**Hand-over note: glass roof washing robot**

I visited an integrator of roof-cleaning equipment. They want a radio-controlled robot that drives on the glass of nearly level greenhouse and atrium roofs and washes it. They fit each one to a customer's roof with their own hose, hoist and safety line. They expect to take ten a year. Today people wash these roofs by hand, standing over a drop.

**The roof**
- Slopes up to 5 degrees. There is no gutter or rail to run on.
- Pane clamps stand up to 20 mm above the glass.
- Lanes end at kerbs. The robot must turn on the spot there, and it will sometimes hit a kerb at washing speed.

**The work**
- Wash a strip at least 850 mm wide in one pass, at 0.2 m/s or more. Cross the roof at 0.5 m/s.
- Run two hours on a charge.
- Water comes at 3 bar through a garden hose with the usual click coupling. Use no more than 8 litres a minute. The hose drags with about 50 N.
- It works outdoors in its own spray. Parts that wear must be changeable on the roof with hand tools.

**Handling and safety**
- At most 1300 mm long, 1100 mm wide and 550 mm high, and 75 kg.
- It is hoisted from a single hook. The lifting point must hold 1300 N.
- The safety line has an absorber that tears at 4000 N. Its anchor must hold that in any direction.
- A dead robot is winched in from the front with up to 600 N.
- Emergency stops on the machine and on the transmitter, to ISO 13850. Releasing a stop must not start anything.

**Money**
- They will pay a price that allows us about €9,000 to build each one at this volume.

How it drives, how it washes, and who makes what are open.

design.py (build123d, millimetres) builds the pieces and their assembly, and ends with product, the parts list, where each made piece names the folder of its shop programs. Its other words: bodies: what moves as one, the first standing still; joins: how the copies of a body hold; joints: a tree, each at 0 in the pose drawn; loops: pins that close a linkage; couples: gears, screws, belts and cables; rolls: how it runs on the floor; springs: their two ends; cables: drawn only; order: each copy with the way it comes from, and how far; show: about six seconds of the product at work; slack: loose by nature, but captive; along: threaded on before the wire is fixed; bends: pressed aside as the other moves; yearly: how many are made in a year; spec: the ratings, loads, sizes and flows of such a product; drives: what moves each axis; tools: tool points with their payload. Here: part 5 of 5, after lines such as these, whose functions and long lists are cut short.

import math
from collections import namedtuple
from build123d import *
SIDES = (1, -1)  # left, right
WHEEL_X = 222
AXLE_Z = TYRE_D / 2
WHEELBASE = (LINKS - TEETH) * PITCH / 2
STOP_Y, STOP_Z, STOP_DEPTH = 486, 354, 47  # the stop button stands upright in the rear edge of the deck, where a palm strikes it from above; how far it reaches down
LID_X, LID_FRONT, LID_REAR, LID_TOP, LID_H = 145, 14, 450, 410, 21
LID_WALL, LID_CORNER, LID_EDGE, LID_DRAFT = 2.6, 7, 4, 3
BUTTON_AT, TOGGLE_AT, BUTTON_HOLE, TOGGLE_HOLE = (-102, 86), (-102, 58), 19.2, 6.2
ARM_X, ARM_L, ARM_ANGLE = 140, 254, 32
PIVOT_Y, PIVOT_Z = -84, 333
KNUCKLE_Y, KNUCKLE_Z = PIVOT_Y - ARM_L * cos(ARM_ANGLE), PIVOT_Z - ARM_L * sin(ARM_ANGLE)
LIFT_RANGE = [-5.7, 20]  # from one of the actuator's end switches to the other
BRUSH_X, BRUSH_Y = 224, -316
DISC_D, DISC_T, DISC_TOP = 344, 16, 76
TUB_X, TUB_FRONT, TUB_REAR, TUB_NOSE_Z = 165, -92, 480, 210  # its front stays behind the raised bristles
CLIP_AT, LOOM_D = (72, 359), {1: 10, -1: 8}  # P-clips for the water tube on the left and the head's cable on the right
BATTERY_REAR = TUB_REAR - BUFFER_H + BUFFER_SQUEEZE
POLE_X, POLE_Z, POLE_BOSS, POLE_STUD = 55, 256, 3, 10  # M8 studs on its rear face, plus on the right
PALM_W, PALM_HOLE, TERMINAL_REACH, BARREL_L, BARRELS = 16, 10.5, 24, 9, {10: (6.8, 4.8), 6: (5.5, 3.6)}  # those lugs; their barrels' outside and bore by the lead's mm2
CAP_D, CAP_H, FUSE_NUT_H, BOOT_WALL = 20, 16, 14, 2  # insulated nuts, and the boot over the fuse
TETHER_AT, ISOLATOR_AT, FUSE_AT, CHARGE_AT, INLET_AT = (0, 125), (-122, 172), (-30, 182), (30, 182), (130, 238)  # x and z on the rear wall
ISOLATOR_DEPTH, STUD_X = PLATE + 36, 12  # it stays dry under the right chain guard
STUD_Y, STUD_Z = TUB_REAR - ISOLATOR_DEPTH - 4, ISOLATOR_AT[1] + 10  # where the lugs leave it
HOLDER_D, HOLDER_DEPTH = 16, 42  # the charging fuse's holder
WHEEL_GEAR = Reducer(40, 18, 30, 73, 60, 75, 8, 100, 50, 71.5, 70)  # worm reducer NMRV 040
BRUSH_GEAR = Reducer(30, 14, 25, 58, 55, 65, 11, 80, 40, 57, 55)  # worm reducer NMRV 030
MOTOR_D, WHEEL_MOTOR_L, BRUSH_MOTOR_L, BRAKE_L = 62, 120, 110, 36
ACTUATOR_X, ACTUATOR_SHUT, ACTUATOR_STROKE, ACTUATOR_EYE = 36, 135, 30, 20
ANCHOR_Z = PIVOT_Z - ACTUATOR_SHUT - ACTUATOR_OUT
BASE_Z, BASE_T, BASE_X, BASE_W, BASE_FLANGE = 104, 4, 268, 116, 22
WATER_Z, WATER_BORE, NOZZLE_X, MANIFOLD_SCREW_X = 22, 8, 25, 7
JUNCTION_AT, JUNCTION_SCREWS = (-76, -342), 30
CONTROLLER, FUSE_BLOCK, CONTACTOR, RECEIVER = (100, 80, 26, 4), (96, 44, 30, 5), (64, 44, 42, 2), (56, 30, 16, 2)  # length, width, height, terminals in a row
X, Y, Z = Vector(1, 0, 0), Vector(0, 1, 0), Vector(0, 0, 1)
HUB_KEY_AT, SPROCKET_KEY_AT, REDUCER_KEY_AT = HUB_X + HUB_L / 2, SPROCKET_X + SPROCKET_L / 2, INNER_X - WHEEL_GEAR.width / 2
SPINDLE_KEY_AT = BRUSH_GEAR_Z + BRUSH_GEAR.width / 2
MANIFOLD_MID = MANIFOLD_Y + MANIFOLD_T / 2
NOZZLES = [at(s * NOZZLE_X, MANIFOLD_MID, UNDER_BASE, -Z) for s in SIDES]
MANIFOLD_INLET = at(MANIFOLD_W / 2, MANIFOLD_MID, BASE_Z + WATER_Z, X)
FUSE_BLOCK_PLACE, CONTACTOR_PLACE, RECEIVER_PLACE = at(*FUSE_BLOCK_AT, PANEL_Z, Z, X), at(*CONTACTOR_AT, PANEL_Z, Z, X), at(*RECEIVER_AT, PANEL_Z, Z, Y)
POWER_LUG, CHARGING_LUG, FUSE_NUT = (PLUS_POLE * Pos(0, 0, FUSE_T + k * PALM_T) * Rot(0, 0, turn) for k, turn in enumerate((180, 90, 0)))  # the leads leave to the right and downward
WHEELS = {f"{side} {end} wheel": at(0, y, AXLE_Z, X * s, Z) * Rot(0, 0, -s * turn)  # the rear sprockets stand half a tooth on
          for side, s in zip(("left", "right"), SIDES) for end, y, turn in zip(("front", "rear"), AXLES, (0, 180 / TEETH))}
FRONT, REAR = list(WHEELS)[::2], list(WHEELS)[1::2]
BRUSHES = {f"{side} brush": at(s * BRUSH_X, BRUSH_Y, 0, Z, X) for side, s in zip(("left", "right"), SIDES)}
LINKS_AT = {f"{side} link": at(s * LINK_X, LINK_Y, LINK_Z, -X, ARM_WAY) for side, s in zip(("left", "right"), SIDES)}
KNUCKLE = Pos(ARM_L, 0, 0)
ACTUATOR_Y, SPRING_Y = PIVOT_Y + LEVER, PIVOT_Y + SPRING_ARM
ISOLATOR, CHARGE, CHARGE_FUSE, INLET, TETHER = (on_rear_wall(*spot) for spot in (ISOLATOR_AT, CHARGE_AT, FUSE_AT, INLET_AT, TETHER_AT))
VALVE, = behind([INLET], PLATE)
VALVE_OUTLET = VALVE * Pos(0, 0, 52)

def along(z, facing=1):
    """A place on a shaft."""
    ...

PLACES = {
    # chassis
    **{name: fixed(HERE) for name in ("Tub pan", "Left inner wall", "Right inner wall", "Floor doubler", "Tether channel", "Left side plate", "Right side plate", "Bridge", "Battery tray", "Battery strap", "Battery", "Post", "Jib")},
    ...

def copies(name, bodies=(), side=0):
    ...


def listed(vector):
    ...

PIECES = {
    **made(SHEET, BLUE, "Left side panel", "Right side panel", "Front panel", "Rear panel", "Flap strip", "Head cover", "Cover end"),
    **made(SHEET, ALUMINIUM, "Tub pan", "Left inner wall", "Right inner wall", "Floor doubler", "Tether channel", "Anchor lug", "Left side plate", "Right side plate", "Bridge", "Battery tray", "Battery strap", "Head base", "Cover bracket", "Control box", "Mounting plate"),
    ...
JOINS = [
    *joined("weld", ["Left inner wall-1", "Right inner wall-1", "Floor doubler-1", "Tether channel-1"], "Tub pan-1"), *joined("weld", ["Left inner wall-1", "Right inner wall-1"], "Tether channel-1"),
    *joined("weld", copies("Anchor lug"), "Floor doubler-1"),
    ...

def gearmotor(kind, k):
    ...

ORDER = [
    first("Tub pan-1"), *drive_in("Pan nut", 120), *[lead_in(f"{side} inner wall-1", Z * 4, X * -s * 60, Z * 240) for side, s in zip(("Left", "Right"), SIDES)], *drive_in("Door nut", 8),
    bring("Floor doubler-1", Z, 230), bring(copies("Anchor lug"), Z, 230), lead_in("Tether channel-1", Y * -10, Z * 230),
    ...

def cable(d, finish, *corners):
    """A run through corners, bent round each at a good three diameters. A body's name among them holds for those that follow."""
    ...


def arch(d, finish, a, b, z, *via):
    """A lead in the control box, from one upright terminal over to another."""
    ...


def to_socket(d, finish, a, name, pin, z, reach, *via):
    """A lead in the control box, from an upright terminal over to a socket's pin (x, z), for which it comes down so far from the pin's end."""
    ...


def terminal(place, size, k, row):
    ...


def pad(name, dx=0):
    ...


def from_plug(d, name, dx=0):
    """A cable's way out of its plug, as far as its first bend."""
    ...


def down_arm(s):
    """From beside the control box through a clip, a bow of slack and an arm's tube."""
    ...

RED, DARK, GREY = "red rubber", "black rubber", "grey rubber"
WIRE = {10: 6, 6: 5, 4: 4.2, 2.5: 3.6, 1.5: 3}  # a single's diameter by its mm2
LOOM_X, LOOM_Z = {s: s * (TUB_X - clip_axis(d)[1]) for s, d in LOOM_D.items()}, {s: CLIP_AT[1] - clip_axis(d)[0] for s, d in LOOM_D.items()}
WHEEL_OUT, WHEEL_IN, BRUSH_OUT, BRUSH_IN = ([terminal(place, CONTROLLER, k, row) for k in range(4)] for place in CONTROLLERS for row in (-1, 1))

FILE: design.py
FUSE_OUT, FUSE_IN = ([terminal(FUSE_BLOCK_PLACE, FUSE_BLOCK, k, row) for k in range(5)] for row in (-1, 1))
LIVE, SWITCHED, COIL = (terminal(CONTACTOR_PLACE, CONTACTOR, k, row) for k, row in ((0, 1), (1, 1), (0, -1)))
LUG_Y = BATTERY_REAR + POLE_BOSS + 6  # where the lugs leave the minus pole
POWER_LEAD, CHARGING_LEAD = ((lug * Pos(TERMINAL_REACH, 0, BARRELS[mm2][0] / 2)).position for lug, mm2 in ((POWER_LUG, 10), (CHARGING_LUG, 6)))
STOP_LEAD = STOP_Z - STOP_DEPTH + 10
MOTOR_X, MOTOR_Z, GLAND_Z = REDUCER_KEY_AT, AXLE_Z + WHEEL_GEAR.centres, BASE_Z + 15
COIL_FACE = (VALVE * Pos(0, 36, 42)).position
CABLES = [
    cable(WIRE[10], RED, POWER_LEAD, (ISOLATOR_AT[0] + STUD_X, POWER_LEAD.Y, POLE_Z), *[(ISOLATOR_AT[0] + STUD_X, STUD_Y, z) for z in (233, STUD_Z)]),
    cable(WIRE[10], RED, *from_plug(6, "power", -4), (56, 497, 316), (20, 462, 292), (-80, 456, 292), (-122, 448, 276), *[(ISOLATOR_AT[0] - STUD_X, STUD_Y, z) for z in (240, STUD_Z)]),
    cable(WIRE[10], DARK, *from_plug(6, "power", 4), (72, 497, 316), (POLE_X, LUG_Y, 296), (POLE_X, LUG_Y, POLE_Z + CAP_D / 2)),
    cable(WIRE[6], RED, CHARGING_LEAD, (-POLE_X, CHARGING_LEAD.Y, 219), (FUSE_AT[0], 442, 206), (FUSE_AT[0], 442, FUSE_AT[1] + HOLDER_D / 2 - 1)),
    cable(WIRE[2.5], RED, (FUSE_AT[0] + HOLDER_D / 2 - 1, 454, FUSE_AT[1]), (CHARGE_AT[0] - 3, 454, CHARGE_AT[1]), (CHARGE_AT[0] - 3, TUB_REAR - 12, CHARGE_AT[1])),
    cable(WIRE[2.5], DARK, (POLE_X, LUG_Y, POLE_Z - CAP_D / 2), (POLE_X, LUG_Y, 225), (CHARGE_AT[0] + 3, 454, 210), (CHARGE_AT[0] + 3, 454, CHARGE_AT[1]), (CHARGE_AT[0] + 3, TUB_REAR - 12, CHARGE_AT[1])),
    cable(5.5, GREY, *from_plug(5.5, "stop"), (-105, 496, 319), (-105, 456, 319), (-58, 456, STOP_LEAD), *[(x, STOP_Y, STOP_LEAD) for x in (-32, -10)]),  # its loop lets the rear panel be drawn off and unplugged
    cable(4.5, GREY, *from_plug(4.5, "valve"), (150, 492, 322), (150, 405, 322), (COIL_FACE.X, 405, COIL_FACE.Z), COIL_FACE),
    *[cable(10, DARK, *from_plug(10, name), (s * 104, -46, 256), (s * 104, 10, 256), (s * MOTOR_X, 60, 246), (s * MOTOR_X, 105, MOTOR_Z),
            (s * MOTOR_X, WHEELBASE - WHEEL_GEAR.flange - WHEEL_MOTOR_L - BRAKE_L - 8, MOTOR_Z)) for name, s in zip(("left wheel", "right wheel"), SIDES)],
    cable(5.5, DARK, *from_plug(5.5, "lift"), (-62, -66, 125), (ACTUATOR_X, ACTUATOR_Y - 38, 125), "actuator", (ACTUATOR_X, ACTUATOR_Y - 38, ANCHOR_Z + 3)),
    cable(LOOM_D[-1], DARK, *from_plug(8, "head"), (LOOM_X[-1], 503.6, LOOM_Z[-1]), *down_arm(-1), (-ARM_X, JUNCTION_AT[1], GLAND_Z), (JUNCTION_AT[0] - 34, JUNCTION_AT[1], GLAND_Z)),
    *[cable(6.5, DARK, "head", *[(JUNCTION_AT[0] + s * 12, y, GLAND_Z) for y in (JUNCTION_AT[1] + 30, -282)],
            *[(s * (BRUSH_X - BRUSH_GEAR.flange - BRUSH_MOTOR_L + 11), y, SPINDLE_KEY_AT) for y in (-282, BRUSH_Y - BRUSH_GEAR.centres + MOTOR_D / 2 + 10)]) for s in SIDES],
    cable(LOOM_D[1], "#2a7fd0 rubber", *[(VALVE_OUTLET * along(z)).position for z in (24, 42)], (LOOM_X[1] - 6, 330, 264), (LOOM_X[1], 190, 264), (LOOM_X[1], 112, LOOM_Z[1]), *down_arm(1),
          (ARM_X, MANIFOLD_MID + 17, BASE_Z + WATER_Z), *[(MANIFOLD_INLET * along(z)).position for z in (40, 24)]),  # the water tube
    # in the control box: supply
    to_socket(WIRE[10], RED, LIVE + Y * 3, "power", (-4, 0), 399, 20),
    to_socket(WIRE[10], DARK, FUSE_IN[2], "power", (4, 0), 395, 20, (20, 340)),
    arch(WIRE[10], RED, SWITCHED, FUSE_IN[1], 399),
    arch(WIRE[6], RED, LIVE - Y * 3, FUSE_IN[0], 398),
    arch(WIRE[6], RED, FUSE_OUT[4], WHEEL_IN[3], 384), arch(WIRE[6], DARK, FUSE_OUT[3], WHEEL_IN[2], 384),
    arch(WIRE[4], RED, FUSE_IN[4], BRUSH_IN[2], 382), arch(WIRE[4], DARK, FUSE_IN[3], BRUSH_IN[0], 388),
    arch(WIRE[1.5], RED, FUSE_OUT[0], pad("supply", -2), 379), arch(WIRE[1.5], DARK, FUSE_OUT[1], pad("supply", 2), 379),
    # motors
    *[to_socket(WIRE[2.5], colour, WHEEL_OUT[k], name, (dx, -3), z, reach) for colour, k, name, dx, z, reach in (
        (RED, 0, "left wheel", -3, 380, 40), (DARK, 1, "left wheel", 3, 385, 40), (RED, 2, "right wheel", -3, 397, 85), (DARK, 3, "right wheel", 3, 402, 94))],
    *[to_socket(WIRE[1.5], colour, BRUSH_OUT[k], "head", pin, z, reach, *[(x, 324 + 5 * k) for x in (30, -76)]) for colour, k, pin, z, reach in (
        (RED, 0, (-3, -3), 387, 36), (DARK, 1, (-3, 3), 390, 16), (RED, 2, (3, -3), 387, 36), (DARK, 3, (3, 3), 390, 16))],
    # signals, coils and switches
    arch(3, GREY, pad("contactor"), COIL, 393),
    arch(3, GREY, pad("wheels"), WHEEL_IN[0], 376),
    arch(3, GREY, pad("brushes"), BRUSH_IN[1], 375),
    arch(3, GREY, pad("receiver"), terminal(RECEIVER_PLACE, RECEIVER, 0, 1), 372),
    arch(4.5, GREY, pad("radio stop"), terminal(RECEIVER_PLACE, RECEIVER, 0, -1), 386, (-100, 234)),
    *[to_socket(3, GREY, pad(name, 2 * s), side, (dx, 3), z, reach) for name, dx, z in (("brakes", 3, 380), ("hall", -3, 385)) for side, s, reach in (("left wheel", 1, 20), ("right wheel", -1, 78))],
    to_socket(5.5, GREY, pad("lift"), "lift", (0, 0), 392, 19),
    to_socket(5.5, GREY, pad("stop"), "stop", (0, 0), 403, 19, (-78, 300)),
    to_socket(4.5, GREY, pad("valve"), "valve", (0, 0), 399, 16),
    *[cable(3, GREY, pad("lid", dx), pad("lid", dx) + Z * (z - pad("lid").Z), (-122, 116, z), (*spot, z), (*spot, end)) for spot, dx, z, end in ((BUTTON_AT, 2, 369, LID_TOP - 30), (TOGGLE_AT, -2, 364, LID_TOP - LID_WALL - 14))],
]

PIVOT = [0, PIVOT_Y, PIVOT_Z]
ACROSS = [-1, 0, 0]
product = {
    "name": "Glass roof washing robot",
    "yearly": 10,
    "pieces": PIECES,
    "bodies": {body: [copy for name in PLACES for copy in copies(name, [body])] for body in ("chassis", *WHEELS, "arms", *LINKS_AT, "actuator", "actuator rod", "head", *BRUSHES, "tether ring")},
    "joins": JOINS,
    "joints": [
        *[{"name": name, "type": "hinge", "on": "chassis", "moves": name, "at": listed((place * along(WHEEL_X)).position), "axis": [1, 0, 0]} for name, place in WHEELS.items()],
        {"name": "head lift", "type": "hinge", "on": "chassis", "moves": "arms", "at": PIVOT, "axis": ACROSS, "range": LIFT_RANGE},
        {"name": "head pivot", "type": "hinge", "on": "arms", "moves": "head", "at": [0, KNUCKLE_Y, KNUCKLE_Z], "axis": ACROSS},
        *[{"name": name, "type": "hinge", "on": "chassis", "moves": name, "at": listed(place.position), "axis": ACROSS} for name, place in LINKS_AT.items()],
        {"name": "actuator swing", "type": "hinge", "on": "chassis", "moves": "actuator", "at": [ACTUATOR_X, ACTUATOR_Y, ANCHOR_Z], "axis": ACROSS},
        {"name": "actuator stroke", "type": "slide", "on": "actuator", "moves": "actuator rod", "at": [ACTUATOR_X, ACTUATOR_Y, PIVOT_Z], "axis": [0, 0, 1]},
        *[{"name": name, "type": "hinge", "on": "head", "moves": name, "at": [s * BRUSH_X, BRUSH_Y, BASE_Z], "axis": [0, 0, -s]} for name, s in zip(BRUSHES, SIDES)],
        {"name": "tether swivel", "type": "hinge", "on": "chassis", "moves": "tether ring", "at": listed(TETHER.position), "axis": [0, 1, 0], "slack": True}],
    "loops": [*[{"between": [name, "head"], "at": listed((place * KNUCKLE).position), "axis": ACROSS} for name, place in LINKS_AT.items()],
              {"between": ["actuator rod", "arms"], "at": [ACTUATOR_X, ACTUATOR_Y, PIVOT_Z], "axis": ACROSS}],  # the pin lies at the end of a slot, in which the head can rise by 26 degrees
    "couples": [{"follows": front, "drive": rear, "between": copies("Sprocket", [front, rear]), "belt": chain} for front, rear, chain in zip(FRONT, REAR, copies("Chain"))],
    "drives": [*[{"joint": name, "by": gearmotor("Wheel", k)[:2], "rated": 21, "peak": 35, "speed": 225, "brake": True} for k, name in enumerate(REAR, 1)],
               {"joint": "head lift", "by": ["Lift actuator-1", "Lift actuator rod-1"], "rated": 50, "peak": 95, "speed": 5, "brake": True},  # no brake, but a self-locking screw
               *[{"joint": name, "by": gearmotor("Brush", k)[:2], "rated": 4.5, "peak": 9, "speed": 900} for k, name in enumerate(BRUSHES, 1)]],
    "tools": [{"on": f"Brush disc-{k}", "at": [s * BRUSH_X, BRUSH_Y, 0], "payload_kg": 0} for k, s in enumerate(SIDES, 1)],
    "rolls": {"along": [0, -1, 0], "wheels": [[name, *copies("Tyre", [name])] for name in WHEELS]},
    "springs": [{"copy": "Balance spring-1", "from": ["chassis", [-ACTUATOR_X, SPRING_Y, ANCHOR_Z]], "to": ["arms", [-ACTUATOR_X, SPRING_Y, PIVOT_Z]]}],
    # the bristles comb through each other, and when raised they brush the front tyres and the flap
    "bends": [["Bristle ring-1", "Bristle ring-2"], ["Bristle ring-1", "Tyre-1"], ["Bristle ring-2", "Tyre-3"], *[[copy, "Flap-1"] for copy in copies("Bristle ring")]],
    "cables": CABLES,
    "order": ORDER,
    "show": [{"move": {"head lift": LIFT_RANGE[1]}, "seconds": 1},
             {"move": {"head lift": 0, "left brush": 360, "right brush": 360}, "seconds": 1},
             {"move": {"roll": 700, "left brush": 2520, "right brush": 2520}, "seconds": 2.8, "steady": True},
             {"move": {"head lift": LIFT_RANGE[1], "left brush": 2880, "right brush": 2880}, "seconds": 1},
             {"move": {"roll": 400}, "seconds": 1}],
    "spec": {"grams": 60000,
             "size": [1120, 966, 490], "volts": 25.6, "watts": 300, "run_hours": 2,
             "loads": [{"on": "Brush disc-1", "newtons": 750, "way": [0, 1, 0], "at": [BRUSH_X, BRUSH_Y - DISC_D / 2, DISC_TOP - DISC_T / 2]},  # driven into a kerb at 0.25 m/s with the wheels pushing; the raised head takes 1300 N at 0.58 m/s, with its arms nearly level
                       {"on": "Lifting eye-1", "newtons": 1300, "way": [0, 0, 1]},  # twice its weight
                       *[{"on": "Tether eye-1", "newtons": 4000, "way": way} for way in ([0, 1, 0], [1, 0, 0], [0, 0, 1])],  # caught by its line, whose energy absorber tears at 4000 N: 0.1 m of it after a fall of 0.4 m
                       {"on": "Tow eye-1", "newtons": 600, "way": [0, -1, 0]}],  # winched in without power, on locked wheels
             "flows": [{"of": "water", "bar": 3, "in": listed((INLET * along(30)).position), "out": listed((VALVE_OUTLET * along(1)).position), "bore": 7},  # as far as the tube, and on from it
                       *[{"of": "water", "bar": 3, "in": listed((MANIFOLD_INLET * along(1)).position), "out": listed((p * along(9)).position), "bore": 1.8} for p in NOZZLES]]},
}
